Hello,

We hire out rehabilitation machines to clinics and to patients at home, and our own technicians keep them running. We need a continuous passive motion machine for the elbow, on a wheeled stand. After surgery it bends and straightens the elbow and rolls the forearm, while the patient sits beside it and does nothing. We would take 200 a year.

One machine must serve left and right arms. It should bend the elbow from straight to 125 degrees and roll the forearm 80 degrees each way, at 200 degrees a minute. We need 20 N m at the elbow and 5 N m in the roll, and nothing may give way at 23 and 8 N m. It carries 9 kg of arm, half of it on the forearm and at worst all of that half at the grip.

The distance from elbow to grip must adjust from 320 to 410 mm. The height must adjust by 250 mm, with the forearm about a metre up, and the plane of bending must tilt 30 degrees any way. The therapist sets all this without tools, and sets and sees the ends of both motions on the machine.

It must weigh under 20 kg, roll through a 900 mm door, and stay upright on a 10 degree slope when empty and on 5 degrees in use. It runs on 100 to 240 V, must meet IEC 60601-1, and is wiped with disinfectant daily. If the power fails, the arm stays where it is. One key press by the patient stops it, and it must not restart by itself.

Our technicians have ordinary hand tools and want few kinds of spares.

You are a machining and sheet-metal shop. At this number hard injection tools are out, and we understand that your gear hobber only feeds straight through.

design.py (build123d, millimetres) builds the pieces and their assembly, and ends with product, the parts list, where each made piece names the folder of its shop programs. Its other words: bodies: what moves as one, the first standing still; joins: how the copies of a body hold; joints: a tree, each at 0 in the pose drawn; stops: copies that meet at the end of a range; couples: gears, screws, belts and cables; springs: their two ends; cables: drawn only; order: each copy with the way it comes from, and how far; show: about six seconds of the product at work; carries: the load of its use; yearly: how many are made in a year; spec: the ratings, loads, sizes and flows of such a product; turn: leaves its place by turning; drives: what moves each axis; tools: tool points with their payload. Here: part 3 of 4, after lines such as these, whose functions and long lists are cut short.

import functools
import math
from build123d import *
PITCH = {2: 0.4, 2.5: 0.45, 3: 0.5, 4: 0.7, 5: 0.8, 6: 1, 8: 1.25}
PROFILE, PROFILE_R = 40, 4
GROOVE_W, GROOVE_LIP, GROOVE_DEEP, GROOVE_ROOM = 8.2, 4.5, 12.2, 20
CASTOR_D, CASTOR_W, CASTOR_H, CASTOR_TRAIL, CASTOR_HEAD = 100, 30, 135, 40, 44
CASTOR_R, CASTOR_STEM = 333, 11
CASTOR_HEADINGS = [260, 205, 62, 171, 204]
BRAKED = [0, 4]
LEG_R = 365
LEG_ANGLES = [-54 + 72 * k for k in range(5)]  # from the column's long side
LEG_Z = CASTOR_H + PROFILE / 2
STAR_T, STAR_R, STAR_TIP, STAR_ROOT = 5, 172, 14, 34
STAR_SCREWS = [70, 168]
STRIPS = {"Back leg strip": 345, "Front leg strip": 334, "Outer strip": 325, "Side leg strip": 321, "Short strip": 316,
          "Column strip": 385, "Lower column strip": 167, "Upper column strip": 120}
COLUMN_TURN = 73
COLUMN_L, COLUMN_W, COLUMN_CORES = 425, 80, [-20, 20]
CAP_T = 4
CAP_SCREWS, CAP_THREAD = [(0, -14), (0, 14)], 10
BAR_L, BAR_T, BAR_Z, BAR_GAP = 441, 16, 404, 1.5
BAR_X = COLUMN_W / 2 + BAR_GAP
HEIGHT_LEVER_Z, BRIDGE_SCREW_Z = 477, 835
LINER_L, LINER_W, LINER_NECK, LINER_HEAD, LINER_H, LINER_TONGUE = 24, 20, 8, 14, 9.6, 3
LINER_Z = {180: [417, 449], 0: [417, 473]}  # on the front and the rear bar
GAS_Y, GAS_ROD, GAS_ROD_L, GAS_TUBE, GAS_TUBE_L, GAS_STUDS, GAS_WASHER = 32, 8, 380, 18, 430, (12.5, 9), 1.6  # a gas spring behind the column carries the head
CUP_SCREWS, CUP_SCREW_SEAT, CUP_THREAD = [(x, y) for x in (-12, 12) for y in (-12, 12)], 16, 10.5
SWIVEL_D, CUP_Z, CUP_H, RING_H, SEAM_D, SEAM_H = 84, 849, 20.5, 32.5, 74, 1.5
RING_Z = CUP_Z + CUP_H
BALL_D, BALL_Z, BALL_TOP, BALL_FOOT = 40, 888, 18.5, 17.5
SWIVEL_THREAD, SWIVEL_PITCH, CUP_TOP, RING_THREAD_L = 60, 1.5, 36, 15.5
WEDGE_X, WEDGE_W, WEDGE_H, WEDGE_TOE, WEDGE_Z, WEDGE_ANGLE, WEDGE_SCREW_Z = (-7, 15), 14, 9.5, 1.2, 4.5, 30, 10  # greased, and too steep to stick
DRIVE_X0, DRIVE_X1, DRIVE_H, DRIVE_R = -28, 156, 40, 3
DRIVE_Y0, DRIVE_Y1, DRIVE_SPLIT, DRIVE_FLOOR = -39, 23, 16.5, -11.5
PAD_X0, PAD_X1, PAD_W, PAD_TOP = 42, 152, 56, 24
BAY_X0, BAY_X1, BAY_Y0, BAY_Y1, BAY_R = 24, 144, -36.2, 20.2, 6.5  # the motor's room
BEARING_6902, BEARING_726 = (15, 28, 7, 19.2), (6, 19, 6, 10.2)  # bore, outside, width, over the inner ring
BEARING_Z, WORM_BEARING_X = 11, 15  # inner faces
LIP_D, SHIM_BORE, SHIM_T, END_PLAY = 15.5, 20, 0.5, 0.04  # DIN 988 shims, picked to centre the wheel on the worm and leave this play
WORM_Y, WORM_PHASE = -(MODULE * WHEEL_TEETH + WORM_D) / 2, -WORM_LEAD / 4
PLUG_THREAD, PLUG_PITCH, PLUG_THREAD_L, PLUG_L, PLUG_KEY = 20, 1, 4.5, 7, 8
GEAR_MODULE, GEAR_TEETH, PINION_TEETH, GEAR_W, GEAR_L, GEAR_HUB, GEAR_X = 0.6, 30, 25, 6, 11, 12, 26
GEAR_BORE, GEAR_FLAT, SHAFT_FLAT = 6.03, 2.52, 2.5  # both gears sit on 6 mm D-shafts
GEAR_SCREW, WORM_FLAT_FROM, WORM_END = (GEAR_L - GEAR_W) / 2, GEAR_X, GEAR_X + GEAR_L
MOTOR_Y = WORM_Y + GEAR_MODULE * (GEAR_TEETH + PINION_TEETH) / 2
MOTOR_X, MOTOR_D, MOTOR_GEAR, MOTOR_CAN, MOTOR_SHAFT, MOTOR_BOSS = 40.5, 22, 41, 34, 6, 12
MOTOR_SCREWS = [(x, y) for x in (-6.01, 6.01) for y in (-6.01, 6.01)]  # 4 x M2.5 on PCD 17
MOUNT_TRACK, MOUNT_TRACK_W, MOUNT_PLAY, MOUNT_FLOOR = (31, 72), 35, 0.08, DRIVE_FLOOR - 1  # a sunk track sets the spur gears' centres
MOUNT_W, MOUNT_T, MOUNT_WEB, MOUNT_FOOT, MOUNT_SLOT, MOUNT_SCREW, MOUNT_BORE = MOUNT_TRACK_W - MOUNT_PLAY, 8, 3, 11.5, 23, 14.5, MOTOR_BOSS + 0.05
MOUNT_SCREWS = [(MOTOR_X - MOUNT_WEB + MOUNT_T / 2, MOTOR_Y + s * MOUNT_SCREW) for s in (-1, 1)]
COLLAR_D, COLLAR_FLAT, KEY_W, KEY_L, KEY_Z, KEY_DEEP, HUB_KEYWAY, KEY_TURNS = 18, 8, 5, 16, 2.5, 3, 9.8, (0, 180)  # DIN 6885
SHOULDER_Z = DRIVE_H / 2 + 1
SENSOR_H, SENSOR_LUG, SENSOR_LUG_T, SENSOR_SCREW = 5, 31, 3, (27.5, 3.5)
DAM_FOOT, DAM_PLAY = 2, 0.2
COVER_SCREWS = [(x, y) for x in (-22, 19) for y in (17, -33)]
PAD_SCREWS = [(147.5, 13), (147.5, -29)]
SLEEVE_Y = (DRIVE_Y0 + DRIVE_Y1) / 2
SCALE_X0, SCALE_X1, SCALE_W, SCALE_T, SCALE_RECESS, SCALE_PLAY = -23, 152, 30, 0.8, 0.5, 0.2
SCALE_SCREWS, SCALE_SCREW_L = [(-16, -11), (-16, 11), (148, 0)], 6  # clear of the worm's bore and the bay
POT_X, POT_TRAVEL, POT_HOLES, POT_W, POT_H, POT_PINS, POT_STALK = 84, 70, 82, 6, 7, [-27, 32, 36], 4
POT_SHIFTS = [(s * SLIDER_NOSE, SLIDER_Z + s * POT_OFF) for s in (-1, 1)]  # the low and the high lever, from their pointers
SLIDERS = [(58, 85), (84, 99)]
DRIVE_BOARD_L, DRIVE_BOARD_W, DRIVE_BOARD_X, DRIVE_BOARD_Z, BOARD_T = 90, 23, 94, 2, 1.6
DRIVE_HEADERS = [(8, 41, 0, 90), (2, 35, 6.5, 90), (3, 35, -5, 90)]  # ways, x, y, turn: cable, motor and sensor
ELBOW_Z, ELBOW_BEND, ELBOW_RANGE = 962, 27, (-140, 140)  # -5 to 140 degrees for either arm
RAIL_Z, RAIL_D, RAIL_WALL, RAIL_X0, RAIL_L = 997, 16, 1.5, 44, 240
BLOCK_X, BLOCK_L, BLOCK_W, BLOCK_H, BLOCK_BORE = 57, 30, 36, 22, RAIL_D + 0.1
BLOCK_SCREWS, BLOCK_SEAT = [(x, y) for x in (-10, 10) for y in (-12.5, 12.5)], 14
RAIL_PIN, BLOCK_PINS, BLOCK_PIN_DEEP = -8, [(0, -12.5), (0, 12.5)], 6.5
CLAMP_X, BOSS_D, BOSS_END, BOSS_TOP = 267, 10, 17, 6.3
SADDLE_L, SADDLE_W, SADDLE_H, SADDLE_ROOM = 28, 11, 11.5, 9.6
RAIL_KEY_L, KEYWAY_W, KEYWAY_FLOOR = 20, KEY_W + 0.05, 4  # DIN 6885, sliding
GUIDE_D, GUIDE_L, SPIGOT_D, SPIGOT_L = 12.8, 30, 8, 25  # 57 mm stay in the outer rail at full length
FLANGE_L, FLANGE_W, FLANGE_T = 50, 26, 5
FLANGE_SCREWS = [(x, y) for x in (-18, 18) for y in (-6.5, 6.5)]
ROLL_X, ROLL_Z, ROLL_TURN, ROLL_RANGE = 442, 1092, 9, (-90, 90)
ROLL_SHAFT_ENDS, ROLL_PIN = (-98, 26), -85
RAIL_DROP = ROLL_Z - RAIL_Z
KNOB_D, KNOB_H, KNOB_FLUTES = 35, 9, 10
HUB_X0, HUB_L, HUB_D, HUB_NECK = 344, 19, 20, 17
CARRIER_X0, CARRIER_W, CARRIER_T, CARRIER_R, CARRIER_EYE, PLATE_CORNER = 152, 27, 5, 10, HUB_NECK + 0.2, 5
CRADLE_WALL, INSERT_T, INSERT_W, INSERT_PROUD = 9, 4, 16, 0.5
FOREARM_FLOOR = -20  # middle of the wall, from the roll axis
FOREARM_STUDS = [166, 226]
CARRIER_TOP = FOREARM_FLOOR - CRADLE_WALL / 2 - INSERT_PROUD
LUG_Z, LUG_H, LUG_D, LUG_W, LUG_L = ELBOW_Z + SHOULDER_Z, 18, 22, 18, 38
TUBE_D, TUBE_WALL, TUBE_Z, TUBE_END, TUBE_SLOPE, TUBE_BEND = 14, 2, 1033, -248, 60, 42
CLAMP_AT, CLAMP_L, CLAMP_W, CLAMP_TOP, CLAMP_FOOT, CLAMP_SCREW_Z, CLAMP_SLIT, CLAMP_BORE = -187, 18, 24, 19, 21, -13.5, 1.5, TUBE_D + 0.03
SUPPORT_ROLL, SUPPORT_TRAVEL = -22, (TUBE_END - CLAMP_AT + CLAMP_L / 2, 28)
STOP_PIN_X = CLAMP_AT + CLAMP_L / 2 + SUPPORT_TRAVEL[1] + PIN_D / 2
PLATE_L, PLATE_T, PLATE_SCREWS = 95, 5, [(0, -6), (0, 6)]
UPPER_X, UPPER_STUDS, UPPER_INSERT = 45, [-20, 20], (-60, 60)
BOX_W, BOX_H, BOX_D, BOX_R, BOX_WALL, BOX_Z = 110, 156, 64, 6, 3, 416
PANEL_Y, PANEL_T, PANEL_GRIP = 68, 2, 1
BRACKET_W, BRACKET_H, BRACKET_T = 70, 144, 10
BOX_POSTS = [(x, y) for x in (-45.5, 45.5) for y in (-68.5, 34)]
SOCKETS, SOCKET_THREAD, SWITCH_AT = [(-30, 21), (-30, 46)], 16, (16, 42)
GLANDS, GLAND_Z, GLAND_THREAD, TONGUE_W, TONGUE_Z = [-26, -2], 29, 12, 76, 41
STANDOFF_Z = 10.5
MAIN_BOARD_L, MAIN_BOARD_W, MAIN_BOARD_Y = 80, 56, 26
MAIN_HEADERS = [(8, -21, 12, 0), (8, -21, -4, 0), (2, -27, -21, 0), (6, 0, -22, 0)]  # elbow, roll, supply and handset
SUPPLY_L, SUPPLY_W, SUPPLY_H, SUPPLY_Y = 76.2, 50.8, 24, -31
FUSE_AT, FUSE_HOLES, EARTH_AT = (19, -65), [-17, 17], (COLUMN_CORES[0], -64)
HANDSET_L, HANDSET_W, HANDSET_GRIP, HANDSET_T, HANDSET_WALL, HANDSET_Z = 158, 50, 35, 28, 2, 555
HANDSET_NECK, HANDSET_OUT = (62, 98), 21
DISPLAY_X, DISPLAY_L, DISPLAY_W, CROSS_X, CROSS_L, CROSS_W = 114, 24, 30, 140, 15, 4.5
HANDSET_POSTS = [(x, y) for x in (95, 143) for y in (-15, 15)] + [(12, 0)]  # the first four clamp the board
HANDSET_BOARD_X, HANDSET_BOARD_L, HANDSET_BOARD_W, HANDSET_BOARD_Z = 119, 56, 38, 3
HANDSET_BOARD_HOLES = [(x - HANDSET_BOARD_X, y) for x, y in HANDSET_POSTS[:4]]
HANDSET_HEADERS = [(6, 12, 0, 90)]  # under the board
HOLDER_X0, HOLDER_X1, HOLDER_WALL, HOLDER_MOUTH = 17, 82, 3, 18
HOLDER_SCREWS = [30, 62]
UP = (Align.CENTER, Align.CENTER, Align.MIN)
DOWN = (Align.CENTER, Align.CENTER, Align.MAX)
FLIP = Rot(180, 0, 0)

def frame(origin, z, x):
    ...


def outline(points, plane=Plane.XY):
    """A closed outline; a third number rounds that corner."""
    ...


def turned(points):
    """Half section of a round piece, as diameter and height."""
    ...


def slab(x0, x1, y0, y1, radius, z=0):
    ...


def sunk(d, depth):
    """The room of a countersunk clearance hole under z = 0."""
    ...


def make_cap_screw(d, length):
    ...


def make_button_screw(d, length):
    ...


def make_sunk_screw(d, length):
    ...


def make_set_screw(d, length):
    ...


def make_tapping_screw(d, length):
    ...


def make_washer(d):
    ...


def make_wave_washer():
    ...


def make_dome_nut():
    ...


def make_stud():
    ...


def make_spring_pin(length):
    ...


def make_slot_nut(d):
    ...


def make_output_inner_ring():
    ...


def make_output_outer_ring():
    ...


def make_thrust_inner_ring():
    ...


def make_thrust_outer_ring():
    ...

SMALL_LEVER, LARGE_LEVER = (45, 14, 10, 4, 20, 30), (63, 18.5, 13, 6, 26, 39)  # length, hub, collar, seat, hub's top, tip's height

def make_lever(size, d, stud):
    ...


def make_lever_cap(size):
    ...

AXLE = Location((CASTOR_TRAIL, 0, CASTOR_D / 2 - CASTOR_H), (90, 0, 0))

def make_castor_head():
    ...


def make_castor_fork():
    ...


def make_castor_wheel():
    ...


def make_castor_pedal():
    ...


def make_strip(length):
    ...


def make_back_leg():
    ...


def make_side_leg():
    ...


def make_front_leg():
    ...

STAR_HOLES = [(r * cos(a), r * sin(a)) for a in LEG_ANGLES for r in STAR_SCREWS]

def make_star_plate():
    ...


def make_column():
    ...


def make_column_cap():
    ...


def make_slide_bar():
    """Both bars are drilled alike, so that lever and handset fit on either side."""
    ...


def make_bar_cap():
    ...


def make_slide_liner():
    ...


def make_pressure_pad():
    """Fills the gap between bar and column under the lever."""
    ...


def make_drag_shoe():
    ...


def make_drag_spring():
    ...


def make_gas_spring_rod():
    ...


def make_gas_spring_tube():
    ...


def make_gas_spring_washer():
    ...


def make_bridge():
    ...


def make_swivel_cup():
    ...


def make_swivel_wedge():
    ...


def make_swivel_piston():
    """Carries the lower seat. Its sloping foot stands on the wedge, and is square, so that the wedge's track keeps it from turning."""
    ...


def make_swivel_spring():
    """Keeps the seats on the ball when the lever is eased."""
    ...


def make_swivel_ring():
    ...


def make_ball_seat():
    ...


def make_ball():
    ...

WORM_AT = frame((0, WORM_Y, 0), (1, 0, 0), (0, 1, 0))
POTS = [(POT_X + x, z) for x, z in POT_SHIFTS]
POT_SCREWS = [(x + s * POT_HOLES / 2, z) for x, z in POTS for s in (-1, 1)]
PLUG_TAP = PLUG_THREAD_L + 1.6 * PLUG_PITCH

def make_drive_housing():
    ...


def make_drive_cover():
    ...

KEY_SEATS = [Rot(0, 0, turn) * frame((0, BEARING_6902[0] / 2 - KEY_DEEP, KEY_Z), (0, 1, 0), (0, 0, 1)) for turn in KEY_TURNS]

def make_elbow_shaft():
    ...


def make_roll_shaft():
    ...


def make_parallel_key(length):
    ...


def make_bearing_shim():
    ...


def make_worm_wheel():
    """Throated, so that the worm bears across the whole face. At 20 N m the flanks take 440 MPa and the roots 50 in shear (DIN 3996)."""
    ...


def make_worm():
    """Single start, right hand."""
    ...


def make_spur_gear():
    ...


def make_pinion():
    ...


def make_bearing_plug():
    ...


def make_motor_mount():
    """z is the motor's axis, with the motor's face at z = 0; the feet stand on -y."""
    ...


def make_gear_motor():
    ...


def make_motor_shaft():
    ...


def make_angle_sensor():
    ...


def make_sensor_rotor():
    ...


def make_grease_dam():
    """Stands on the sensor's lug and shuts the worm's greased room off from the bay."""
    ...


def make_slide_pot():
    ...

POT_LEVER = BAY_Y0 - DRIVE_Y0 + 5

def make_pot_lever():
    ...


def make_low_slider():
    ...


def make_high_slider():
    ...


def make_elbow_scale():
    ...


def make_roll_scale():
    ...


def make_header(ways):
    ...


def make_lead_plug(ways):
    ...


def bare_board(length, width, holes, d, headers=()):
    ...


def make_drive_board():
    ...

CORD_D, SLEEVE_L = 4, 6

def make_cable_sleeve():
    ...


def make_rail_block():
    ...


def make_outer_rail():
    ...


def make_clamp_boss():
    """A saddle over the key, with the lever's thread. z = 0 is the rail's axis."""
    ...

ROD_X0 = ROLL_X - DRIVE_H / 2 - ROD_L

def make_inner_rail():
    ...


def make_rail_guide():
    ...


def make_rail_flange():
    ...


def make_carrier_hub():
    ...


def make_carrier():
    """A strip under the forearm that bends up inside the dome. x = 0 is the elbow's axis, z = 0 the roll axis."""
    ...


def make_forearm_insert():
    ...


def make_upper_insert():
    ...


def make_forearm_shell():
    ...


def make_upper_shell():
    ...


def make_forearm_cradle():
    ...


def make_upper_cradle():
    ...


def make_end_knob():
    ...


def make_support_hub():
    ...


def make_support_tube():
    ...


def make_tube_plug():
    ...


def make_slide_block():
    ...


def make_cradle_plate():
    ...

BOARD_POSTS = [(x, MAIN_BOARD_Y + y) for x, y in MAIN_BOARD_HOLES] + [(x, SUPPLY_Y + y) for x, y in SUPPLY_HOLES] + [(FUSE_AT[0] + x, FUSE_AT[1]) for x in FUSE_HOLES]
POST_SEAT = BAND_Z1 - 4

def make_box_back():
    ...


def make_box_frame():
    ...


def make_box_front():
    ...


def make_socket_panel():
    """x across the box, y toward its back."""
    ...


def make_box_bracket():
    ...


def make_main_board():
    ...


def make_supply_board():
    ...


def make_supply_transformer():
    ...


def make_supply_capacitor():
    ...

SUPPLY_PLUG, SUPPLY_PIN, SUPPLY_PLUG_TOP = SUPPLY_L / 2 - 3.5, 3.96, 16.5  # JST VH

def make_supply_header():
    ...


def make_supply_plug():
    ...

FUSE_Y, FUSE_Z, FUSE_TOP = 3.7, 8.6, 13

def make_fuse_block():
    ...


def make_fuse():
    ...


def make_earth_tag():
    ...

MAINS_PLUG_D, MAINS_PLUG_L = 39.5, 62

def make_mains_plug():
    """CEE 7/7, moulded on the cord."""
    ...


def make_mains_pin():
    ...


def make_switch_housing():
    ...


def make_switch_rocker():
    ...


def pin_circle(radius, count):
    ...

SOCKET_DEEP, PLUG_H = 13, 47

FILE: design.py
SOCKET_PINS = [pin_circle(2.75, 7) + [(0, 0)], pin_circle(2.9, 9) + pin_circle(1.1, 3)]  # eight and twelve, so that the drives can't be swapped


def make_drive_socket(pins):
    """M12, A-coded (IEC 61076-2-101)."""
    with BuildPart() as socket:
        with BuildSketch():
            RegularPolygon(9.5, 6, major_radius=False)
        extrude(amount=4)
        Cylinder(SOCKET_THREAD / 2, 10, align=DOWN)
        revolve(turned([(8.4, 4), (12, 4), (12, -5), (8.4, -5)]), Axis.Z, mode=Mode.SUBTRACT)
        with Locations((0, 4.2, 4)):
            Box(1, 1.6, 9, align=DOWN, mode=Mode.SUBTRACT)  # keyway
        with Locations(*[(x, y, -SOCKET_DEEP) for x, y in pins]):
            Cylinder(0.5, 3, align=UP)
    return socket.part


@functools.cache
def make_panel_nut(d, flats, high):
    with BuildPart() as nut:
        with BuildSketch():
            RegularPolygon(flats / 2, 6, major_radius=False)
            Circle(d / 2, mode=Mode.SUBTRACT)
        extrude(amount=high)
    return nut.part


@functools.cache
def make_drive_plug():
    with BuildPart() as plug:
        revolve(turned([(0, 4), (8.5, 4), (8.5, -3), (12, -3), (12, 4), (14, 4), (14, 14), (12, 14), (12, 15), (13.5, 15), (13.5, 38, 12), (7, PLUG_H), (CORD_D, PLUG_H), (CORD_D, PLUG_H - 3), (0, PLUG_H - 3)]), Axis.Z)
    return plug.part


def gland(cord, nose):
    with BuildPart() as body:
        with BuildSketch():
            RegularPolygon(7.5, 6, major_radius=False)
        extrude(amount=9)
        revolve(turned([(0, -8), (GLAND_THREAD, -8), (GLAND_THREAD, 9), *nose, (0, nose[-1][1])]), Axis.Z)
        Hole(cord / 2)
    return body.part


MAINS_D, SPIRAL_L, GLAND_L = 6, 43, 17


def make_handset_gland():
    return gland(CORD_D, [(14.5, 9), (14.5, GLAND_L, 4), (5, GLAND_L)])


def make_mains_gland():
    ribs = [(d - 0.45 * k, 11 + 4.4 * k + z) for k in range(7) for d, z in [(14, 0), (11, 0), (11, 1.6), (13.6, 1.6)]]
    return gland(MAINS_D, [(14, 9), *ribs, (10, SPIRAL_L)])


# ======== Handset

def handset_outline(grow):
    half = [(-grow, HANDSET_GRIP / 2 + grow, 9 + grow), (HANDSET_NECK[0], HANDSET_GRIP / 2 + grow, 50 - grow), (HANDSET_NECK[1], HANDSET_W / 2 + grow, 50 + grow), (HANDSET_L + grow, HANDSET_W / 2 + grow, 12 + grow)]
    return outline(half + [(x, -y, r) for x, y, r in half[::-1]])


@functools.cache
def handset_body(grow):
    with BuildPart() as body:
        extrude(handset_outline(grow), HANDSET_T / 2 + grow, both=True)
        fillet(body.faces().filter_by(Axis.Z).edges(), 7 + grow)
    return body.part


@functools.cache
def handset_skin():
    with BuildPart() as skin:
        add(handset_body(0))
        add(handset_body(-HANDSET_WALL), mode=Mode.SUBTRACT)
        with Locations(Location((HANDSET_L, 0, 0), (0, 90, 0))):
            Hole(3.5, 5)
    return skin.part


def cross_outline(play, z):
    with BuildSketch(Plane.XY.offset(z)) as cross:
        RectangleRounded(CROSS_L + 2 * play, CROSS_W + 2 * play, 1 + play)
        RectangleRounded(CROSS_W + 2 * play, CROSS_L + 2 * play, 1 + play)
    return cross.sketch


HANDSET_DECK = HANDSET_BOARD_Z + BOARD_T


def make_handset_back():
    with BuildPart() as back:
        add(handset_skin())
        split(bisect_by=Plane.XY, keep=Keep.BOTTOM)
        with BuildSketch():  # the lip
            add(handset_outline(-1.1))
            add(handset_outline(-HANDSET_WALL), mode=Mode.SUBTRACT)
            with Locations((HANDSET_L, 0)):
                Rectangle(10, 13, mode=Mode.SUBTRACT)
        extrude(amount=1.5)
        with Locations(*[(x, y, HANDSET_BOARD_Z) for x, y in HANDSET_POSTS]):
            Cylinder(3.5, HANDSET_BOARD_Z + HANDSET_T / 2 - 1, align=DOWN)
            Hole(1.3)
        with Locations(*HANDSET_POSTS):
            Cylinder(2.35, HANDSET_T, align=DOWN, mode=Mode.SUBTRACT)
    return back.part


def make_handset_front():
    with BuildPart() as front:
        add(handset_skin())
        split(bisect_by=Plane.XY, keep=Keep.TOP)
        with BuildSketch():  # the rebate for the lip
            add(handset_outline(-0.9))
            with Locations((HANDSET_L, 0)):
                Rectangle(10, 12, mode=Mode.SUBTRACT)
        extrude(amount=1.8, mode=Mode.SUBTRACT)
        for post, z in zip(HANDSET_POSTS, [HANDSET_DECK] * 4 + [HANDSET_BOARD_Z]):
            with Locations((*post, z)):
                Cylinder(2.75, HANDSET_T / 2 - 1 - z, align=UP)
                Cylinder(0.85, HANDSET_T / 2 - 3 - z, align=UP, mode=Mode.SUBTRACT)
        with BuildSketch():
            with Locations((DISPLAY_X, 0)):
                RectangleRounded(DISPLAY_L + 0.5, DISPLAY_W + 0.5, 1)
            with Locations((CROSS_X, 0)):
                add(cross_outline(0.5, 0))
        extrude(amount=HANDSET_T, mode=Mode.SUBTRACT)
    return front.part


def make_cross_key():
    with BuildPart() as key:
        Cylinder(CROSS_L / 2 + 1.5, 3.5, align=UP)
        extrude(cross_outline(0, 3.5), 4.5)
        chamfer(key.edges().group_by(Axis.Z)[-1], 0.5)
        Box(2.9, 2.9, 2.5, align=UP, mode=Mode.SUBTRACT)  # for the switch's stem and a drop of silicone
    return key.part


def make_key_switch():
    with BuildPart() as switch:
        Box(7.5, 7.5, 2, align=UP)
        Box(2.5, 2.5, 5.5, align=UP)
    return switch.part


def make_display():
    with BuildPart() as display:
        Box(DISPLAY_L + 3, DISPLAY_W + 3, HANDSET_T / 2 - HANDSET_WALL - HANDSET_DECK - 0.2, align=UP)
        extrude(slab(-DISPLAY_L / 2, DISPLAY_L / 2, -DISPLAY_W / 2, DISPLAY_W / 2, 1), HANDSET_T / 2 - HANDSET_DECK - 0.4)
    return display.part


def make_handset_board():
    return bare_board(HANDSET_BOARD_L, HANDSET_BOARD_W, HANDSET_BOARD_HOLES, 2.7, HANDSET_HEADERS)


def make_handset_sleeve():
    with BuildPart() as sleeve:
        revolve(turned([(CORD_D, -4), (10, -4), (10, -HANDSET_WALL), (7, -HANDSET_WALL), (7, 0), (12, 0), (12, 2), (8.5, 3), (6, 14), (CORD_D, 14)]), Axis.Z)
    return sleeve.part


HOLDER_PLAY = 0.3
HOLDER_FACE = -HANDSET_T / 2 - HOLDER_PLAY


def make_handset_holder():
    rise = HOLDER_PLAY * (HANDSET_NECK[1] - HANDSET_NECK[0]) / ((HANDSET_W - HANDSET_GRIP) / 2)  # the handset sinks until its neck bears
    mouth = [(0, HOLDER_MOUTH / 2), (HOLDER_X1 - 14, HOLDER_MOUTH / 2, 20), (HOLDER_X1 + 1, HOLDER_MOUTH + 2)]
    with BuildPart() as holder:
        with Locations((rise, 0)):
            add(handset_body(HOLDER_PLAY + HOLDER_WALL))
        extrude(slab(0, HANDSET_L, -15, 15, 1, -HANDSET_OUT), HANDSET_OUT / 2)
        with Locations((rise, 0)):
            add(handset_body(HOLDER_PLAY), mode=Mode.SUBTRACT)
        extrude(slab(HOLDER_X0, HOLDER_X1, -HANDSET_W, HANDSET_W, 1), HANDSET_T, both=True, mode=Mode.INTERSECT)
        extrude(outline(mouth + [(x, -y, *r) for x, y, *r in mouth[::-1]]), HANDSET_T, mode=Mode.SUBTRACT)
        with Locations(*[(x, 0, HOLDER_FACE) for x in HOLDER_SCREWS]):
            add(sunk(3, HANDSET_OUT), mode=Mode.SUBTRACT)
    return holder.part


# ======== Places

WORLD = Location()
COLUMN = Rot(0, 0, COLUMN_TURN)
COLUMN_TOP = CASTOR_H + COLUMN_L
RAYS = [COLUMN * Rot(0, 0, a) for a in LEG_ANGLES]
LEG_ENDS = [ray * Pos(LEG_R, 0, LEG_Z) for ray in RAYS]
CASTORS = [Location((ray * Pos(CASTOR_R, 0, CASTOR_H)).position, (0, 0, heading)) for ray, heading in zip(RAYS, CASTOR_HEADINGS)]
LEG_STRIPS = {"Back leg strip": [(2, 90), (2, -90)], "Front leg strip": [(0, 0), (0, 90), (4, 0), (4, -90)], "Outer strip": [(0, -90), (4, 90), (1, 90), (3, -90)],
              "Side leg strip": [(1, 0), (3, 0)], "Short strip": [(1, -90), (3, 90), (2, 0)]}  # leg, and the face's angle from the top
STRIP_PLACES = {name: [LEG_ENDS[k] * Rot(turn, 0, 0) * Pos(0, 0, PROFILE / 2) for k, turn in spots] for name, spots in LEG_STRIPS.items()} | {
    name: [COLUMN * frame((x, side * PROFILE / 2, top), (0, side, 0), (0, 0, 1)) for x in COLUMN_CORES]
    for name, side, top in [("Column strip", 1, COLUMN_TOP), ("Upper column strip", -1, COLUMN_TOP), ("Lower column strip", -1, CASTOR_H + PROFILE + STRIPS["Lower column strip"])]}
BARS = [COLUMN * Rot(0, 0, turn) * Pos(BAR_X, 0, 0) for turn in LINER_Z]
LINERS = [bar * frame((0, 0, z), (-1, 0, 0), (0, 0, way)) for bar, heights in zip(BARS, LINER_Z.values()) for z, way in zip(heights, (1, -1))]
HEIGHT_WASHER = BARS[0] * frame((BAR_T, 0, HEIGHT_LEVER_Z), (1, 0, 0), (0, 0, -1))
HEIGHT_LEVER = HEIGHT_WASHER * Pos(0, 0, 1.6) * Rot(0, 0, -133)
SHOE = BARS[1] * frame((0, 0, sum(LINER_Z[0]) / 2), (-1, 0, 0), (0, 0, 1))
CUP = COLUMN * Pos(0, 0, CUP_Z)
GAS_FOOT = RAYS[2] * Pos(GAS_Y, 0, CASTOR_H + PROFILE)
SWIVEL_LEVER = CUP * frame((WEDGE_X[1] + 30, 0, WEDGE_SCREW_Z), (1, 0, 0), (0, 1, 0))  # behind the swivel
HEAD = Rot(0, 0, -ELBOW_BEND)
DRIVES = [Pos(0, 0, ELBOW_Z), frame((ROLL_X, 0, ROLL_Z), (1, 0, 0), (0, 0, -1))]
SHAFTS = [DRIVES[0] * HEAD, DRIVES[1] * Rot(0, 0, ROLL_TURN)]
WORMS = [drive * WORM_AT for drive in DRIVES]
MOTORS = [drive * frame((MOTOR_X, MOTOR_Y, 0), (-1, 0, 0), (0, -1, 0)) for drive in DRIVES]
GEARS = [worm * Pos(0, 0, GEAR_X) for worm in WORMS]
PINIONS = [gear * Pos(MOTOR_Y - WORM_Y, 0, 0) for gear in GEARS]
FACES = [drive * Location((0, DRIVE_Y0, 0), (90, 0, 0)) for drive in DRIVES]
OUTPUT_BEARINGS = [drive * turn * Pos(0, 0, BEARING_Z) for drive in DRIVES for turn in (FLIP, WORLD)]
WORM_BEARINGS = [worm * turn * Pos(0, 0, WORM_BEARING_X) for worm in WORMS for turn in (WORLD, FLIP)]
POT_LEVERS = [face * Pos(pointer + x, z, DRIVE_Y0 - BAY_Y0) for face, pair in zip(FACES, SLIDERS) for pointer, (x, z) in zip(pair, POT_SHIFTS)]
RAIL_BLOCK = Pos(BLOCK_X, 0, RAIL_Z)
RAIL_CLAMP = Pos(CLAMP_X, 0, RAIL_Z) * FLIP
RAIL_LEVER = RAIL_CLAMP * Pos(0, 0, KEYWAY_FLOOR + KEY_W + 12) * Rot(0, 0, 150)
ROD_TAIL = Location((ROD_X0, 0, RAIL_Z), (0, -90, 0))
FLANGE = DRIVES[1] * Pos(RAIL_DROP, 0, -DRIVE_H / 2) * FLIP
HAND = Pos(0, 0, ROLL_Z) * Rot(ROLL_TURN, 0, 0)
SUPPORT = HEAD * Pos(CLAMP_AT, 0, TUBE_Z) * Rot(SUPPORT_ROLL, 0, 0)
SUPPORT_WASHER = SUPPORT * Location((0, CLAMP_W / 2, CLAMP_SCREW_Z), (-90, 0, 0))
SUPPORT_LEVER = SUPPORT_WASHER * Pos(0, 0, 1.6) * Rot(0, 0, -12)
UPPER_SEAT = SUPPORT * Pos(UPPER_X, 0, CLAMP_TOP + PLATE_T)
STUD_SEATS = [HAND * Pos(x, 0, CARRIER_TOP) * FLIP for x in FOREARM_STUDS] + [UPPER_SEAT * Pos(x, 0, 0) * FLIP for x in UPPER_STUDS]
NUT_SEATS = [seat * Pos(0, 0, t) for seat, t in zip(STUD_SEATS, [CARRIER_T] * 2 + [PLATE_T] * 2)]
BOX = COLUMN * Location((0, -PROFILE / 2 - BRACKET_T, BOX_Z), (90, 0, 0))
PANEL = BOX * Location((0, PANEL_Y, 0), (-90, 0, 0))
SOCKET_PLACES = [PANEL * Pos(x, -z, PANEL_T) for x, z in SOCKETS]
SWITCH = PANEL * Pos(SWITCH_AT[0], -SWITCH_AT[1], PANEL_T)
GLAND_PLACES = [BOX * Location((x, -BOX_H / 2, GLAND_Z), (90, 0, 0)) for x in GLANDS]
SUPPLY = BOX * Pos(0, SUPPLY_Y, STANDOFF_Z) * Rot(0, 0, 180)
FUSES = BOX * Pos(*FUSE_AT, STANDOFF_Z)
HANDSET = BARS[0] * frame((BAR_T + HANDSET_OUT, 0, HANDSET_Z), (1, 0, 0), (0, 0, 1))
DRIVE_BOARDS = [drive * Location((DRIVE_BOARD_X, BAY_Y0 + POT_H, DRIVE_BOARD_Z), (-90, 0, 0)) for drive in DRIVES]
MAIN_BOARD = BOX * Pos(0, MAIN_BOARD_Y, STANDOFF_Z)
HANDSET_BOARD = HANDSET * Pos(HANDSET_BOARD_X, 0, HANDSET_BOARD_Z)
BOARDS = [*[(board * Pos(0, 0, BOARD_T), DRIVE_HEADERS) for board in DRIVE_BOARDS], (MAIN_BOARD * Pos(0, 0, BOARD_T), MAIN_HEADERS), (HANDSET_BOARD * FLIP, HANDSET_HEADERS)]
HEADERS = {ways: [board * Location((x, y, 0), (0, 0, turn)) for board, headers in BOARDS for n, x, y, turn in headers if n == ways] for ways in (2, 3, 6, 8)}
MAINS_PLUG = frame((700, -520, MAINS_PLUG_D / 2), (1, 0, 0), (0, 1, 0))  # on the floor

if __name__ == "__main__":
    assembly = Compound(children=[
        COLUMN * Pos(0, 0, CASTOR_H - STAR_T) * make_star_plate(),  # Star plate-1
        COLUMN * Pos(0, 0, CASTOR_H) * make_column(),  # Column-1
        *[COLUMN * Pos(x, 0, CASTOR_H - STAR_T) * FLIP * make_button_screw(8, 25) for x in COLUMN_CORES],  # Column screw
        LEG_ENDS[2] * make_back_leg(),  # Back leg-1
        *[place * make_side_leg() for place in (LEG_ENDS[1], LEG_ENDS[3] * FLIP)],  # Side leg
        *[place * make_front_leg() for place in (LEG_ENDS[0], LEG_ENDS[4] * FLIP)],  # Front leg
        *[ray * Pos(r, 0, CASTOR_H + GROOVE_LIP) * FLIP * make_slot_nut(8) for ray in RAYS for r in STAR_SCREWS + [CASTOR_R]],  # Leg nut
        *[COLUMN * Pos(x, y, CASTOR_H - STAR_T) * FLIP * make_button_screw(8, 16) for x, y in STAR_HOLES],  # Leg screw
        *[place * make_strip(STRIPS["Back leg strip"]) for place in STRIP_PLACES["Back leg strip"]],  # Back leg strip
        *[place * make_strip(STRIPS["Front leg strip"]) for place in STRIP_PLACES["Front leg strip"]],  # Front leg strip
        *[place * make_strip(STRIPS["Outer strip"]) for place in STRIP_PLACES["Outer strip"]],  # Outer strip
        *[place * make_strip(STRIPS["Side leg strip"]) for place in STRIP_PLACES["Side leg strip"]],  # Side leg strip
        *[place * make_strip(STRIPS["Short strip"]) for place in STRIP_PLACES["Short strip"]],  # Short strip
        *[place * make_strip(STRIPS["Column strip"]) for place in STRIP_PLACES["Column strip"]],  # Column strip
        *[place * make_strip(STRIPS["Lower column strip"]) for place in STRIP_PLACES["Lower column strip"]],  # Lower column strip
        *[place * make_strip(STRIPS["Upper column strip"]) for place in STRIP_PLACES["Upper column strip"]],  # Upper column strip
        *[place * make_castor_head() for place in CASTORS],  # Castor head
        *[place * make_castor_fork() for place in CASTORS],  # Castor fork
        *[place * AXLE * make_castor_wheel() for place in CASTORS],  # Castor wheel
        *[CASTORS[k] * make_castor_pedal() for k in BRAKED],  # Castor pedal
        COLUMN * Pos(0, 0, COLUMN_TOP) * make_column_cap(),  # Column cap-1
        *[COLUMN * Pos(x, y, COLUMN_TOP + CAP_T) * make_sunk_screw(4, 12) for x, y in CAP_SCREWS],  # Cap screw

        *[bar * Pos(0, 0, BAR_Z) * make_slide_bar() for bar in BARS],  # Slide bar
        *[bar * end * make_bar_cap() for bar in BARS for end in (Pos(0, 0, BAR_Z) * FLIP, Pos(0, 0, BAR_Z + BAR_L))],  # Bar cap
        *[place * make_slide_liner() for place in LINERS],  # Slide liner
        *[place * Pos(0, 0, -GROOVE_LIP) * make_slot_nut(4) for place in LINERS],  # Liner nut
        *[place * Pos(0, 0, LINER_H) * make_sunk_screw(4, 20) for place in LINERS],  # Liner screw
        HEIGHT_WASHER * Pos(0, 0, -BAR_T - BAR_GAP - GROOVE_LIP) * make_slot_nut(8),  # Height nut-1
        HEIGHT_WASHER * Pos(0, 0, -BAR_T - BAR_GAP) * make_pressure_pad(),  # Pressure pad-1
        SHOE * make_drag_shoe(),  # Drag shoe-1
        SHOE * Pos(0, 0, -GROOVE_DEEP) * make_drag_spring(),  # Drag spring-1
        HEIGHT_WASHER * make_washer(8),  # Height washer-1
        HEIGHT_LEVER * make_lever(LARGE_LEVER, 8, 30),  # Height lever-1
        HEIGHT_LEVER * make_lever_cap(LARGE_LEVER),  # Height lever cap-1
        GAS_FOOT * Pos(0, 0, -GROOVE_LIP) * make_slot_nut(6),  # Gas spring nut-1
        GAS_FOOT * make_gas_spring_washer(),  # Gas spring washer-1
        GAS_FOOT * Pos(0, 0, GAS_WASHER) * make_gas_spring_rod(),  # Gas spring rod-1
        CUP * Pos(0, GAS_Y, 0) * make_gas_spring_tube(),  # Gas spring tube-1
        CUP * make_bridge(),  # Bridge-1

        *[bar * Location((BAR_T, 0, BRIDGE_SCREW_Z), (0, 90, 0)) * make_button_screw(6, 30) for bar in BARS],  # Bridge screw
        CUP * make_swivel_cup(),  # Swivel cup-1
        *[CUP * Pos(x, y, -CUP_SCREW_SEAT) * FLIP * make_cap_screw(6, 25) for x, y in CUP_SCREWS],  # Cup screw
        CUP * make_swivel_wedge(),  # Swivel wedge-1
        CUP * make_swivel_spring(),  # Swivel spring-1
        CUP * make_swivel_piston(),  # Swivel piston-1
        SWIVEL_LEVER * make_lever(LARGE_LEVER, 8, 30),  # Swivel lever-1
        SWIVEL_LEVER * make_lever_cap(LARGE_LEVER),  # Swivel lever cap-1
        *[Pos(0, 0, BALL_Z) * turn * make_ball_seat() for turn in (FLIP, WORLD)],  # Ball seat
        Pos(0, 0, RING_Z) * make_swivel_ring(),  # Swivel ring-1
        HEAD * Pos(0, 0, BALL_Z) * make_ball(),  # Ball-1
        HEAD * Location((0, 0, BALL_Z), (90, 0, 0)) * make_spring_pin(36),  # Ball pin-1

        *[drive * make_drive_housing() for drive in DRIVES],  # Drive housing
        *[drive * make_drive_cover() for drive in DRIVES],  # Drive cover
        *[drive * Pos(x, y, DRIVE_H / 2) * make_sunk_screw(3, 8) for drive in DRIVES for x, y in COVER_SCREWS],  # Cover screw
        *[drive * Pos(x, y, PAD_TOP) * make_sunk_screw(3, 12) for drive in DRIVES for x, y in PAD_SCREWS],  # Pad screw
        SHAFTS[0] * make_elbow_shaft(),  # Elbow shaft-1
        SHAFTS[1] * make_roll_shaft(),  # Roll shaft-1
        *[shaft * Rot(0, 0, 90) * make_worm_wheel() for shaft in SHAFTS],  # Worm wheel
        *[shaft * seat * make_parallel_key(KEY_L) for shaft in SHAFTS for seat in KEY_SEATS],  # Parallel key
        *[place * make_output_inner_ring() for place in OUTPUT_BEARINGS],  # Output bearing inner
        *[place * make_output_outer_ring() for place in OUTPUT_BEARINGS],  # Output bearing outer
        *[place * Pos(0, 0, BEARING_6902[2] + END_PLAY / 2) * make_bearing_shim() for place in OUTPUT_BEARINGS],  # Bearing shim
        *[worm * make_worm() for worm in WORMS],  # Worm
        *[place * make_thrust_inner_ring() for place in WORM_BEARINGS],  # Worm bearing inner
        *[place * make_thrust_outer_ring() for place in WORM_BEARINGS],  # Worm bearing outer
        *[worm * Pos(0, 0, DRIVE_X0) * make_bearing_plug() for worm in WORMS],  # Bearing plug
        *[place * make_spur_gear() for place in GEARS],  # Spur gear
        *[place * make_pinion() for place in PINIONS],  # Pinion
        *[place * Location((0, SHAFT_FLAT + 4, GEAR_SCREW), (-90, 0, 0)) * make_set_screw(3, 4) for place in GEARS],  # Gear set screw
        *[place * Location((0, SHAFT_FLAT + 4, GEAR_SCREW), (-90, 0, 0)) * make_set_screw(3, 4) for place in PINIONS],  # Pinion set screw
        *[motor * make_gear_motor() for motor in MOTORS],  # Gear motor
        *[motor * make_motor_shaft() for motor in MOTORS],  # Motor shaft
        *[motor * make_motor_mount() for motor in MOTORS],  # Motor mount
        *[motor * Pos(x, y, MOUNT_WEB) * make_sunk_screw(2.5, 6) for motor in MOTORS for x, y in MOTOR_SCREWS],  # Motor screw
        *[drive * Pos(x, y, MOUNT_FLOOR + MOUNT_FOOT) * make_cap_screw(3, 16) for drive in DRIVES for x, y in MOUNT_SCREWS],  # Mount screw
        *[drive * Pos(0, 0, DRIVE_FLOOR) * make_angle_sensor() for drive in DRIVES],  # Angle sensor
        *[shaft * Pos(0, 0, DRIVE_FLOOR) * make_sensor_rotor() for shaft in SHAFTS],  # Sensor rotor
        *[drive * Pos(0, 0, DRIVE_FLOOR + SENSOR_LUG_T) * make_grease_dam() for drive in DRIVES],  # Grease dam
        *[drive * Pos(*SENSOR_SCREW, DRIVE_FLOOR + SENSOR_LUG_T + DAM_FOOT) * make_cap_screw(3, 10) for drive in DRIVES],  # Sensor screw
        *[face * Pos(x, z, DRIVE_Y0 - BAY_Y0) * make_slide_pot() for face in FACES for x, z in POTS],  # Slide pot
        *[place * make_pot_lever() for place in POT_LEVERS],  # Pot lever
        *[face * Pos(x, z, -SCALE_RECESS) * make_sunk_screw(2, 4) for face in FACES for x, z in POT_SCREWS],  # Pot screw
        *[place * Pos(0, 0, POT_LEVER - 4) * make_low_slider() for place in POT_LEVERS[0::2]],  # Low slider
        *[place * Pos(0, 0, POT_LEVER - 4) * make_high_slider() for place in POT_LEVERS[1::2]],  # High slider
        *[place * make_drive_board() for place in DRIVE_BOARDS],  # Drive board
        FACES[0] * Pos(0, 0, -SCALE_RECESS) * make_elbow_scale(),  # Elbow scale-1
        FACES[1] * Pos(0, 0, -SCALE_RECESS) * make_roll_scale(),  # Roll scale-1
        *[face * Pos(x, z, SCALE_T - SCALE_RECESS) * make_button_screw(3, SCALE_SCREW_L) for face in FACES for x, z in SCALE_SCREWS],  # Scale screw
        *[drive * Location((DRIVE_X1, SLEEVE_Y, 0), (0, 90, 0)) * make_cable_sleeve() for drive in DRIVES],  # Cable sleeve

        RAIL_BLOCK * make_rail_block(),  # Rail block-1
        *[RAIL_BLOCK * Pos(x, y, BLOCK_SEAT - BLOCK_H / 2) * make_cap_screw(4, 20) for x, y in BLOCK_SCREWS],  # Block screw
        *[RAIL_BLOCK * Pos(x, y, -BLOCK_H / 2) * make_spring_pin(12) for x, y in BLOCK_PINS],  # Block pin
        RAIL_BLOCK * Pos(RAIL_PIN, 0, 0) * make_spring_pin(20),  # Rail pin-1
        Pos(RAIL_X0, 0, RAIL_Z) * make_outer_rail(),  # Outer rail-1
        RAIL_CLAMP * make_clamp_boss(),  # Clamp boss-1
        RAIL_CLAMP * Pos(0, 0, KEYWAY_FLOOR) * make_parallel_key(RAIL_KEY_L),  # Rail key-1
        RAIL_LEVER * make_lever(SMALL_LEVER, 6, 12),  # Rail lever-1
        RAIL_LEVER * make_lever_cap(SMALL_LEVER),  # Rail lever cap-1
        Pos(ROD_X0, 0, RAIL_Z) * make_inner_rail(),  # Inner rail-1
        ROD_TAIL * make_rail_guide(),  # Rail guide-1
        ROD_TAIL * Pos(0, 0, GUIDE_L) * make_sunk_screw(4, 12),  # Guide screw-1
        FLANGE * make_rail_flange(),  # Rail flange-1
        *[FLANGE * Pos(x, y, FLANGE_T) * make_sunk_screw(3, 10) for x, y in FLANGE_SCREWS],  # Flange screw

        HAND * Location((HUB_X0, 0, 0), (0, 90, 0)) * make_carrier_hub(),  # Carrier hub-1
        SHAFTS[1] * Location((0, 0, ROLL_PIN), (90, 0, 0)) * make_spring_pin(20),  # Carrier pin-1
        HAND * make_carrier(),  # Carrier-1
        HAND * Pos(0, 0, CARRIER_TOP) * make_forearm_insert(),  # Forearm insert-1
        HAND * Pos(0, 0, CARRIER_TOP + INSERT_T) * make_forearm_shell(),  # Forearm shell-1
        HAND * Pos(0, 0, FOREARM_FLOOR) * make_forearm_cradle(),  # Forearm cradle-1
        SHAFTS[1] * Pos(0, 0, SHOULDER_Z) * make_end_knob(),  # End knob-1
        SHAFTS[1] * Pos(0, 0, SHOULDER_Z + KNOB_H) * make_sunk_screw(4, 10),  # Knob screw-1
        HEAD * Pos(0, 0, LUG_Z) * make_support_hub(),  # Support hub-1
        HEAD * Location((0, 0, LUG_Z + LUG_H / 2), (90, 0, 0)) * make_spring_pin(20),  # Hub pin-1
        HEAD * Pos(0, 0, LUG_Z) * make_support_tube(),  # Support tube-1
        HEAD * Pos(STOP_PIN_X, 0, TUBE_Z - 1) * make_spring_pin(16),  # Stop pin-1
        HEAD * Location((TUBE_END, 0, TUBE_Z), (0, -90, 0)) * make_tube_plug(),  # Tube plug-1
        SUPPORT * make_slide_block(),  # Slide block-1
        SUPPORT_WASHER * make_washer(6),  # Support washer-1
        SUPPORT_LEVER * make_lever(SMALL_LEVER, 6, 25),  # Support lever-1
        SUPPORT_LEVER * make_lever_cap(SMALL_LEVER),  # Support lever cap-1
        SUPPORT * Pos(0, 0, CLAMP_TOP) * make_cradle_plate(),  # Cradle plate-1
        *[SUPPORT * Pos(x, y, CLAMP_TOP + PLATE_T) * make_sunk_screw(4, 12) for x, y in PLATE_SCREWS],  # Plate screw
        UPPER_SEAT * make_upper_insert(),  # Upper-arm insert-1
        UPPER_SEAT * Pos(0, 0, INSERT_T) * make_upper_shell(),  # Upper-arm shell-1
        UPPER_SEAT * Pos(0, 0, CRADLE_WALL / 2 + INSERT_PROUD) * make_upper_cradle(),  # Upper-arm cradle-1
        *[seat * Pos(0, 0, -INSERT_T) * FLIP * make_stud() for seat in STUD_SEATS],  # Cradle stud
        *[seat * make_washer(5) for seat in NUT_SEATS],  # Cradle washer
        *[seat * Pos(0, 0, 1) * make_wave_washer() for seat in NUT_SEATS],  # Cradle spring washer
        *[seat * Pos(0, 0, 1.5) * make_dome_nut() for seat in NUT_SEATS],  # Dome nut

        BOX * Pos(0, 0, -BRACKET_T) * make_box_bracket(),  # Box bracket-1
        *[BOX * Location((x, 0, -BRACKET_T - GROOVE_LIP), (0, 0, 90)) * make_slot_nut(5) for x in COLUMN_CORES],  # Bracket nut
        *[BOX * Pos(x, 0, BOX_WALL) * make_washer(5) for x in COLUMN_CORES],  # Bracket washer
        *[BOX * Pos(x, 0, BOX_WALL + 1) * make_button_screw(5, 25) for x in COLUMN_CORES],  # Bracket screw
        BOX * make_box_back(),  # Box back-1
        BOX * make_box_frame(),  # Box frame-1
        BOX * make_box_front(),  # Box front-1
        *[BOX * Pos(x, y, POST_SEAT) * FLIP * make_tapping_screw(2.9, 13) for x, y in BOX_POSTS],  # Box screw
        PANEL * make_socket_panel(),  # Socket panel-1
        SOCKET_PLACES[0] * make_drive_socket(SOCKET_PINS[0]),  # Elbow socket-1
        SOCKET_PLACES[1] * make_drive_socket(SOCKET_PINS[1]),  # Roll socket-1
        *[place * Pos(0, 0, -PANEL_T) * FLIP * make_panel_nut(SOCKET_THREAD, 19, 3) for place in SOCKET_PLACES],  # Socket nut
        SOCKET_PLACES[0] * make_drive_plug(),  # Elbow plug-1
        SOCKET_PLACES[1] * make_drive_plug(),  # Roll plug-1
        SWITCH * make_switch_housing(),  # Mains switch-1
        SWITCH * Location((0, 0, 1), (0, -10, 0)) * make_switch_rocker(),  # Switch rocker-1
        GLAND_PLACES[0] * make_handset_gland(),  # Handset gland-1
        GLAND_PLACES[1] * make_mains_gland(),  # Mains gland-1
        *[place * Pos(0, 0, -BOX_WALL) * FLIP * make_panel_nut(GLAND_THREAD, 17, 5) for place in GLAND_PLACES],  # Gland nut
        MAIN_BOARD * make_main_board(),  # Main board-1
        SUPPLY * make_supply_board(),  # Supply board-1
        SUPPLY * make_supply_transformer(),  # Supply transformer-1
        *[SUPPLY * Pos(x, y, BOARD_T) * make_supply_capacitor() for x in (-13, 25) for y in (-9, 9)],  # Supply capacitor
        *[SUPPLY * Rot(0, 0, turn) * Pos(SUPPLY_PLUG, 0, BOARD_T) * make_supply_header() for turn in (0, 180)],  # Supply header
        *[SUPPLY * Rot(0, 0, turn) * Pos(SUPPLY_PLUG, 0, BOARD_T) * make_supply_plug() for turn in (0, 180)],  # Supply plug
        FUSES * make_fuse_block(),  # Fuse block-1
        *[FUSES * Location((0, y, FUSE_Z), (0, 90, 0)) * make_fuse() for y in (-FUSE_Y, FUSE_Y)],  # Fuse
        *[BOX * Pos(x, y, STANDOFF_Z + BOARD_T) * make_tapping_screw(2.9, 9.5) for x, y in BOARD_POSTS],  # Board screw
        BOX * Pos(*EARTH_AT) * make_earth_tag(),  # Earth tag-1
        BOX * Pos(*EARTH_AT, 0.75) * make_washer(4),  # Earth lock washer-1
        BOX * Pos(*EARTH_AT, 1.25) * make_button_screw(4, 20),  # Earth screw-1
        BOX * Location((*EARTH_AT, -BRACKET_T - GROOVE_LIP), (0, 0, 90)) * make_slot_nut(4),  # Earth nut-1

        HANDSET * make_handset_holder(),  # Handset holder-1
        *[HANDSET * Pos(x, 0, HOLDER_FACE) * make_sunk_screw(3, 12) for x in HOLDER_SCREWS],  # Holder screw
        HANDSET * make_handset_back(),  # Handset back-1
        HANDSET * make_handset_front(),  # Handset front-1
        *[HANDSET * Pos(x, y) * FLIP * make_tapping_screw(2.2, 9.5) for x, y in HANDSET_POSTS],  # Handset screw
        HANDSET_BOARD * make_handset_board(),  # Handset board-1
        HANDSET * Pos(DISPLAY_X, 0, HANDSET_DECK) * make_display(),  # Display-1
        HANDSET * Pos(CROSS_X, 0, HANDSET_DECK) * make_key_switch(),  # Key switch-1
        HANDSET * Pos(CROSS_X, 0, HANDSET_DECK + 3) * make_cross_key(),  # Cross key-1
        HANDSET * Location((HANDSET_L, 0, 0), (0, 90, 0)) * make_handset_sleeve(),  # Handset sleeve-1

        *[place * make_header(2) for place in HEADERS[2]],  # Two-way header
        *[place * make_header(3) for place in HEADERS[3]],  # Three-way header
        *[place * make_header(6) for place in HEADERS[6]],  # Six-way header
        *[place * make_header(8) for place in HEADERS[8]],  # Eight-way header
        *[place * make_lead_plug(2) for place in HEADERS[2]],  # Two-way plug
        *[place * make_lead_plug(3) for place in HEADERS[3]],  # Three-way plug
        *[place * make_lead_plug(6) for place in HEADERS[6]],  # Six-way plug
        *[place * make_lead_plug(8) for place in HEADERS[8]],  # Eight-way plug
        MAINS_PLUG * make_mains_plug(),  # Mains plug-1
        *[MAINS_PLUG * Pos(x, 0, 0) * make_mains_pin() for x in (-9.5, 9.5)],  # Mains pin
    ])


# ======== Product

X, Y, Z = Vector(1, 0, 0), Vector(0, 1, 0), Vector(0, 0, 1)


def at(place, *point):
    return [round(v, 3) for v in (place * Pos(*(point or (0, 0, 0)))).position]


def way(place, direction):
    return [round(v, 6) for v in ((place * Pos(Vector(direction))).position - place.position).normalized()]


def copies(name, count=1, group=0):
    return [f"{name}-{group * count + n + 1}" for n in range(count)]


def each(*names, group=0):
    return [f"{name}-{group + 1}" for name in names]


def made(name, material, finish, *threads):
    return {name: {"folder": name.lower().replace(" ", "_").replace("-", "_"), "material": material, "finish": finish, **({"threads": list(threads)} if threads else {})}}


def bought(name, unit, material, finish, grams, *threads):
    return {name: {"bought": unit, "material": material, "finish": finish, "grams": grams, **({"threads": list(threads)} if threads else {})}}


def thread(male, d, z0, z1, pitch=None, centre=(0, 0)):
    return {"male": male, "d": d, "pitch": pitch or PITCH[d], "from": [*centre, z0], "to": [*centre, z1]}


def joint(name, kind, on, moves, place, axis=Z, **more):
    return {"name": name, "type": kind, "on": on, "moves": moves, "at": at(place), "axis": way(place, axis), **more}


def put(names, place=WORLD, side=None, travel=30, **more):
    names = [names] if isinstance(names, str) else names
    return {"put": names, **({} if side is None else {"from": way(place, side), "travel": travel}), **more}


def path(place, *moves):
    return [[round(b - a, 4) for a, b in zip(at(place), at(place, *move))] for move in moves]


def group(name, *steps):
    return {"group": name, "steps": list(steps)}


EXTRUDED, ALUMINIUM, SHEET, STAINLESS, DUPLEX, ACETAL = "aluminium 6063-T6", "aluminium 6061-T6", "aluminium 5052-H32", "stainless steel 304", "duplex stainless steel 1.4462", "acetal (POM)"
SILVER, POLISHED, NAVY, CREAM, BLACK = "aluminium", "polished stainless steel", "#16234f paint", "#e3dbbd plastic", "black plastic"
CASTOR = "apparatus swivel castor 100 x 30 with thread guards, stem M8 x 11, 80 kg, two with brake pedal"
MOTOR = "planetary gear motor 22 mm with high-torque head, 225:1, 24 V, 12 W, 20 rpm, 1.5 N m at 0.5 A, 6 mm D-shaft that bears 150 N at 10 mm"
SENSOR = "sealed hollow-shaft potentiometer angle sensor 32 x 5, bore 18 with flat, 10k"
POT = "slim slide potentiometer 70 mm with dust shield, 10k linear"
POWER = "medical open frame power supply 100-240 V to 24 V, 1.9 A, 45 W"
ROCKER = "sealed snap-in mains rocker switch with panel gasket, IP65, 2-pole, 250 V, 6 A, for a 19.2 x 22 cut-out"
THRUST = "sealed angular contact ball bearing 726 AC, 6 x 19 x 6"
GAS_SPRING = "gas spring 8/18, stroke 320, length 760, 80 N, M6 threaded ends"
LEVERS = {"Height": (8, 30, 63, 84, 1.2), "Swivel": (8, 30, 63, 84, 1.2), "Rail": (6, 12, 45, 35, 0.67), "Support": (6, 25, 45, 38, 0.67)}
SLOT_NUTS = {"Leg nut": (8, 12.6), "Height nut": (8, 12.6), "Liner nut": (4, 14.7), "Bracket nut": (5, 14.3), "Gas spring nut": (6, 13.8)}
WAYS = {2: "Two-way", 3: "Three-way", 6: "Six-way", 8: "Eight-way"}
CORD_SET = "mains cord 3 x 0.75 mm2 with moulded CEE 7/7 plug, 250 V, 10 A"
SPRING_PINS = {"Ball pin": 36, "Rail pin": 20, "Block pin": 12, "Carrier pin": 20, "Hub pin": 20, "Stop pin": 16}
# Machine screws, set screws, castor stems and the swivel ring go in with medium threadlocker, which is not listed as a join
STANDARD = {"Column screw": "ISO7380 M8x25", "Leg screw": "ISO7380 M8x16", "Cap screw": "ISO10642 M4x12", "Liner screw": "ISO10642 M4x20", "Height washer": "ISO7089 M8",
            "Bridge screw": "ISO7380 M6x30", "Cup screw": "ISO4762 M6x25", "Cover screw": "ISO10642 M3x8", "Pad screw": "ISO10642 M3x12",
            "Output bearing inner": "BEARING 6902", "Output bearing outer": "BEARING 6902", "Cradle spring washer": "DIN137 M5",
            "Gear set screw": "ISO4026 M3x4", "Pinion set screw": "ISO4026 M3x4", "Motor screw": "ISO10642 M2.5x6", "Mount screw": "ISO4762 M3x16", "Sensor screw": "ISO4762 M3x10",
            "Pot screw": "ISO10642 M2x4", "Scale screw": "ISO7380 M3x6", "Block screw": "ISO4762 M4x20", "Guide screw": "ISO10642 M4x12", "Flange screw": "ISO10642 M3x10", "Knob screw": "ISO10642 M4x10",
            "Support washer": "ISO7089 M6", "Plate screw": "ISO10642 M4x12", "Cradle washer": "ISO7089 M5", "Dome nut": "DIN1587 M5",
            "Bracket washer": "ISO7089 M5", "Bracket screw": "ISO7380 M5x25", "Box screw": "TAPPING 2.9x13", "Board screw": "TAPPING 2.9x9.5", "Earth screw": "ISO7380 M4x20",
            "Holder screw": "ISO10642 M3x12", "Handset screw": "TAPPING 2.2x9.5"}

PIECES = {
    **made("Star plate", "mild steel S235", "zinc steel"),
    **{k: v for name in ("Column", "Back leg", "Side leg", "Front leg", "Slide bar") for k, v in made(name, EXTRUDED, SILVER).items()},
    **{k: v | {"flexible": True} for name in STRIPS for k, v in made(name, "PVC", "#12307f plastic").items()},
    **made("Column cap", SHEET, "#2a2a2c paint"),
    **made("Slide liner", ACETAL, "white plastic"),
    **made("Pressure pad", STAINLESS, "stainless steel"),
    **made("Drag shoe", ACETAL, "white plastic"),
    **made("Bridge", ALUMINIUM, SILVER),
    **made("Swivel cup", ALUMINIUM, SILVER, thread(True, SWIVEL_THREAD, CUP_H + 3, CUP_TOP, SWIVEL_PITCH)),
    **made("Swivel ring", ALUMINIUM, SILVER, thread(False, SWIVEL_THREAD, 0, RING_THREAD_L, SWIVEL_PITCH)),
    **made("Swivel wedge", "phosphor bronze", "bronze"),
    **made("Swivel piston", "steel C45", "blackened steel"),
    **made("Ball seat", "phosphor bronze", "bronze"),
    **made("Ball", "stainless steel 303", POLISHED),
    **made("Drive housing", ALUMINIUM, NAVY, {"male": False, "d": PLUG_THREAD, "pitch": PLUG_PITCH, "from": [DRIVE_X0, WORM_Y, 0], "to": [DRIVE_X0 + PLUG_TAP, WORM_Y, 0]}),
    **made("Drive cover", ALUMINIUM, NAVY),
    **made("Bearing plug", ALUMINIUM, NAVY, thread(True, PLUG_THREAD, 0, PLUG_THREAD_L, PLUG_PITCH)),
    **made("Elbow shaft", "stainless steel 420", POLISHED),  # both shafts are cut from bar that is sold tempered, 1.4021 +QT700
    **made("Roll shaft", "stainless steel 420", POLISHED),
    **made("Worm wheel", "phosphor bronze", "bronze"),  # CuSn12; its room is packed with gear grease for life
    **made("Worm", "case-hardening steel 16MnCr5", "steel"),
    **made("Spur gear", "alloy steel 42CrMo4", "blackened steel"),
    **made("Pinion", "alloy steel 42CrMo4", "blackened steel"),
    **made("Motor mount", ALUMINIUM, SILVER),
    **made("Grease dam", "PA12", BLACK),
    **made("Low slider", "PA12", "white plastic"),
    **made("High slider", "PA12", "white plastic"),
    **made("Drive board", "FR4", "green circuit board"),
    **made("Elbow scale", SHEET, "#1b2f6b paint"),
    **made("Roll scale", SHEET, "#1b2f6b paint"),
    **made("Rail block", ALUMINIUM, SILVER),
    **{k: v for name in ("Outer rail", "Support hub", "Support tube", "Cradle plate") for k, v in made(name, STAINLESS, POLISHED).items()},
    **{k: v for name in ("Inner rail", "Rail flange", "Carrier hub", "Carrier") for k, v in made(name, DUPLEX, POLISHED).items()},
    **made("Clamp boss", STAINLESS, POLISHED, thread(False, 6, SADDLE_ROOM, BOSS_END)),
    **made("Rail guide", "PTFE", "white plastic"),
    **made("Forearm insert", "mild steel S235", "zinc steel"),
    **made("Upper-arm insert", "mild steel S235", "zinc steel"),
    **made("Forearm shell", "mild steel S235", "zinc steel"),
    **made("Upper-arm shell", "mild steel S235", "zinc steel"),
    **made("Forearm cradle", "foam", "#ecdcb6 plastic"),  # both cradles are semi-rigid self-skinning polyurethane
    **made("Upper-arm cradle", "foam", "#ecdcb6 plastic"),
    **made("End knob", "PA12", BLACK),
    **made("Slide block", ALUMINIUM, SILVER),
    **made("Box bracket", SHEET, SILVER),
    **made("Box back", "ABS V0", CREAM),
    **made("Box frame", "ABS V0", "#134a9c plastic"),
    **made("Box front", "ABS V0", CREAM),
    **made("Socket panel", "PC V0", "light grey plastic"),
    **made("Main board", "FR4", "green circuit board"),
    **made("Handset holder", "PA12", BLACK),
    **made("Handset back", "PA12", CREAM),
    **made("Handset front", "PA12", CREAM),
    **made("Handset board", "FR4", "green circuit board"),
    **made("Cross key", "PA12", "#9a8560 plastic"),
    **{name: {"bought": part} for name, part in STANDARD.items()},
    **{k: v for name, (d, grams) in SLOT_NUTS.items()
       for k, v in bought(name, f"T-slot nut for profile, slot 8, M{d}, drop-in with ball, steel", "mild steel", "zinc steel", grams, thread(False, d, 1.2, -6.4)).items()},
    **{k: v for name, length in SPRING_PINS.items()
       for k, v in bought(name, f"spring pin 4 x {length} to ISO 8752", "spring steel", "oiled spring steel", round(0.059 * length, 1)).items()},
    **{k: v for name, (d, stud, length, grams, cap) in LEVERS.items() for unit in [f"ratchet clamping lever, {length} mm zinc handle on a steel stud M{d} x {stud}"]
       for k, v in (bought(f"{name} lever", unit, "steel", "black powder coat", grams, thread(True, d, 0, -stud)) | bought(f"{name} lever cap", unit, "steel", "zinc steel", cap)).items()},
    **bought("Castor head", CASTOR, "zinc steel", "zinc steel", 82, thread(True, 8, 0, CASTOR_STEM)),
    **bought("Castor fork", CASTOR, "zinc steel", "zinc steel", 218),
    **bought("Castor wheel", CASTOR, "rubber", "#8f8c86 rubber", 230),
    **bought("Castor pedal", CASTOR, "PA6", "#77787a plastic", 35),
    **bought("Bar cap", "profile end cap 40 x 16, groove 8 series", "PA6", BLACK, 3),
    **bought("Parallel key", "parallel key DIN6885 A 5 x 5 x 16, steel C45", "steel C45", "bright steel", 2.93),
    **bought("Bearing shim", "shim ring 20 x 28 x 0.5, steel, DIN 988", "steel strip, cold rolled", "steel", 1.18),
    **bought("Rail key", "parallel key DIN6885 A 5 x 5 x 20, steel C45", "steel C45", "bright steel", 3.7),
    **bought("Drag spring", "compression spring 1.25 x 6.3, free length 17, 18 N/mm, ground ends", "spring steel", "oiled spring steel", 1.4),
    **bought("Swivel spring", "disc spring DIN 2093 C, 50 x 25.4 x 1.25, free height 2.85, 1550 N", "spring steel 51CrV4", "phosphated, dark grey", 14.3),
    **bought("Gas spring tube", GAS_SPRING, "mild steel S235", "black paint", 235, thread(True, 6, 0, GAS_STUDS[1])),
    **bought("Gas spring rod", GAS_SPRING, "steel C35", "chrome", 150, thread(True, 6, 0, -GAS_STUDS[0])),
    **bought("Gas spring washer", "large or penny washer ISO7093 M6, 18 x 1.6, zinc steel", "mild steel", "zinc steel", 2.8),
    **bought("Worm bearing inner", THRUST, "bearing steel", "steel", 2.4),
    **bought("Worm bearing outer", THRUST, "bearing steel", "steel", 5.6),
    **bought("Gear motor", MOTOR, "steel", "steel", 125, *[thread(False, 2.5, 0, -4, centre=c) for c in MOTOR_SCREWS]),
    **bought("Motor shaft", MOTOR, "steel C45", "steel", 2),
    **bought("Angle sensor", SENSOR, "PBT", BLACK, 4),
    **bought("Sensor rotor", SENSOR, "PBT", "white plastic", 1),
    **bought("Slide pot", POT, "zinc steel", "zinc steel", 7, *[thread(False, 2, -1, 0, centre=(s * POT_HOLES / 2, 0)) for s in (-1, 1)]),
    **bought("Pot lever", POT, "pom", BLACK, 0.2),
    **bought("Cable sleeve", "screw-in cord grip with bend sleeve M8, cord 4 mm", "PA6", BLACK, 1, thread(True, 8, 0, -9)),
    **bought("Tube plug", "domed tube plug for 14 x 2 tube", "LDPE", BLACK, 1.6),
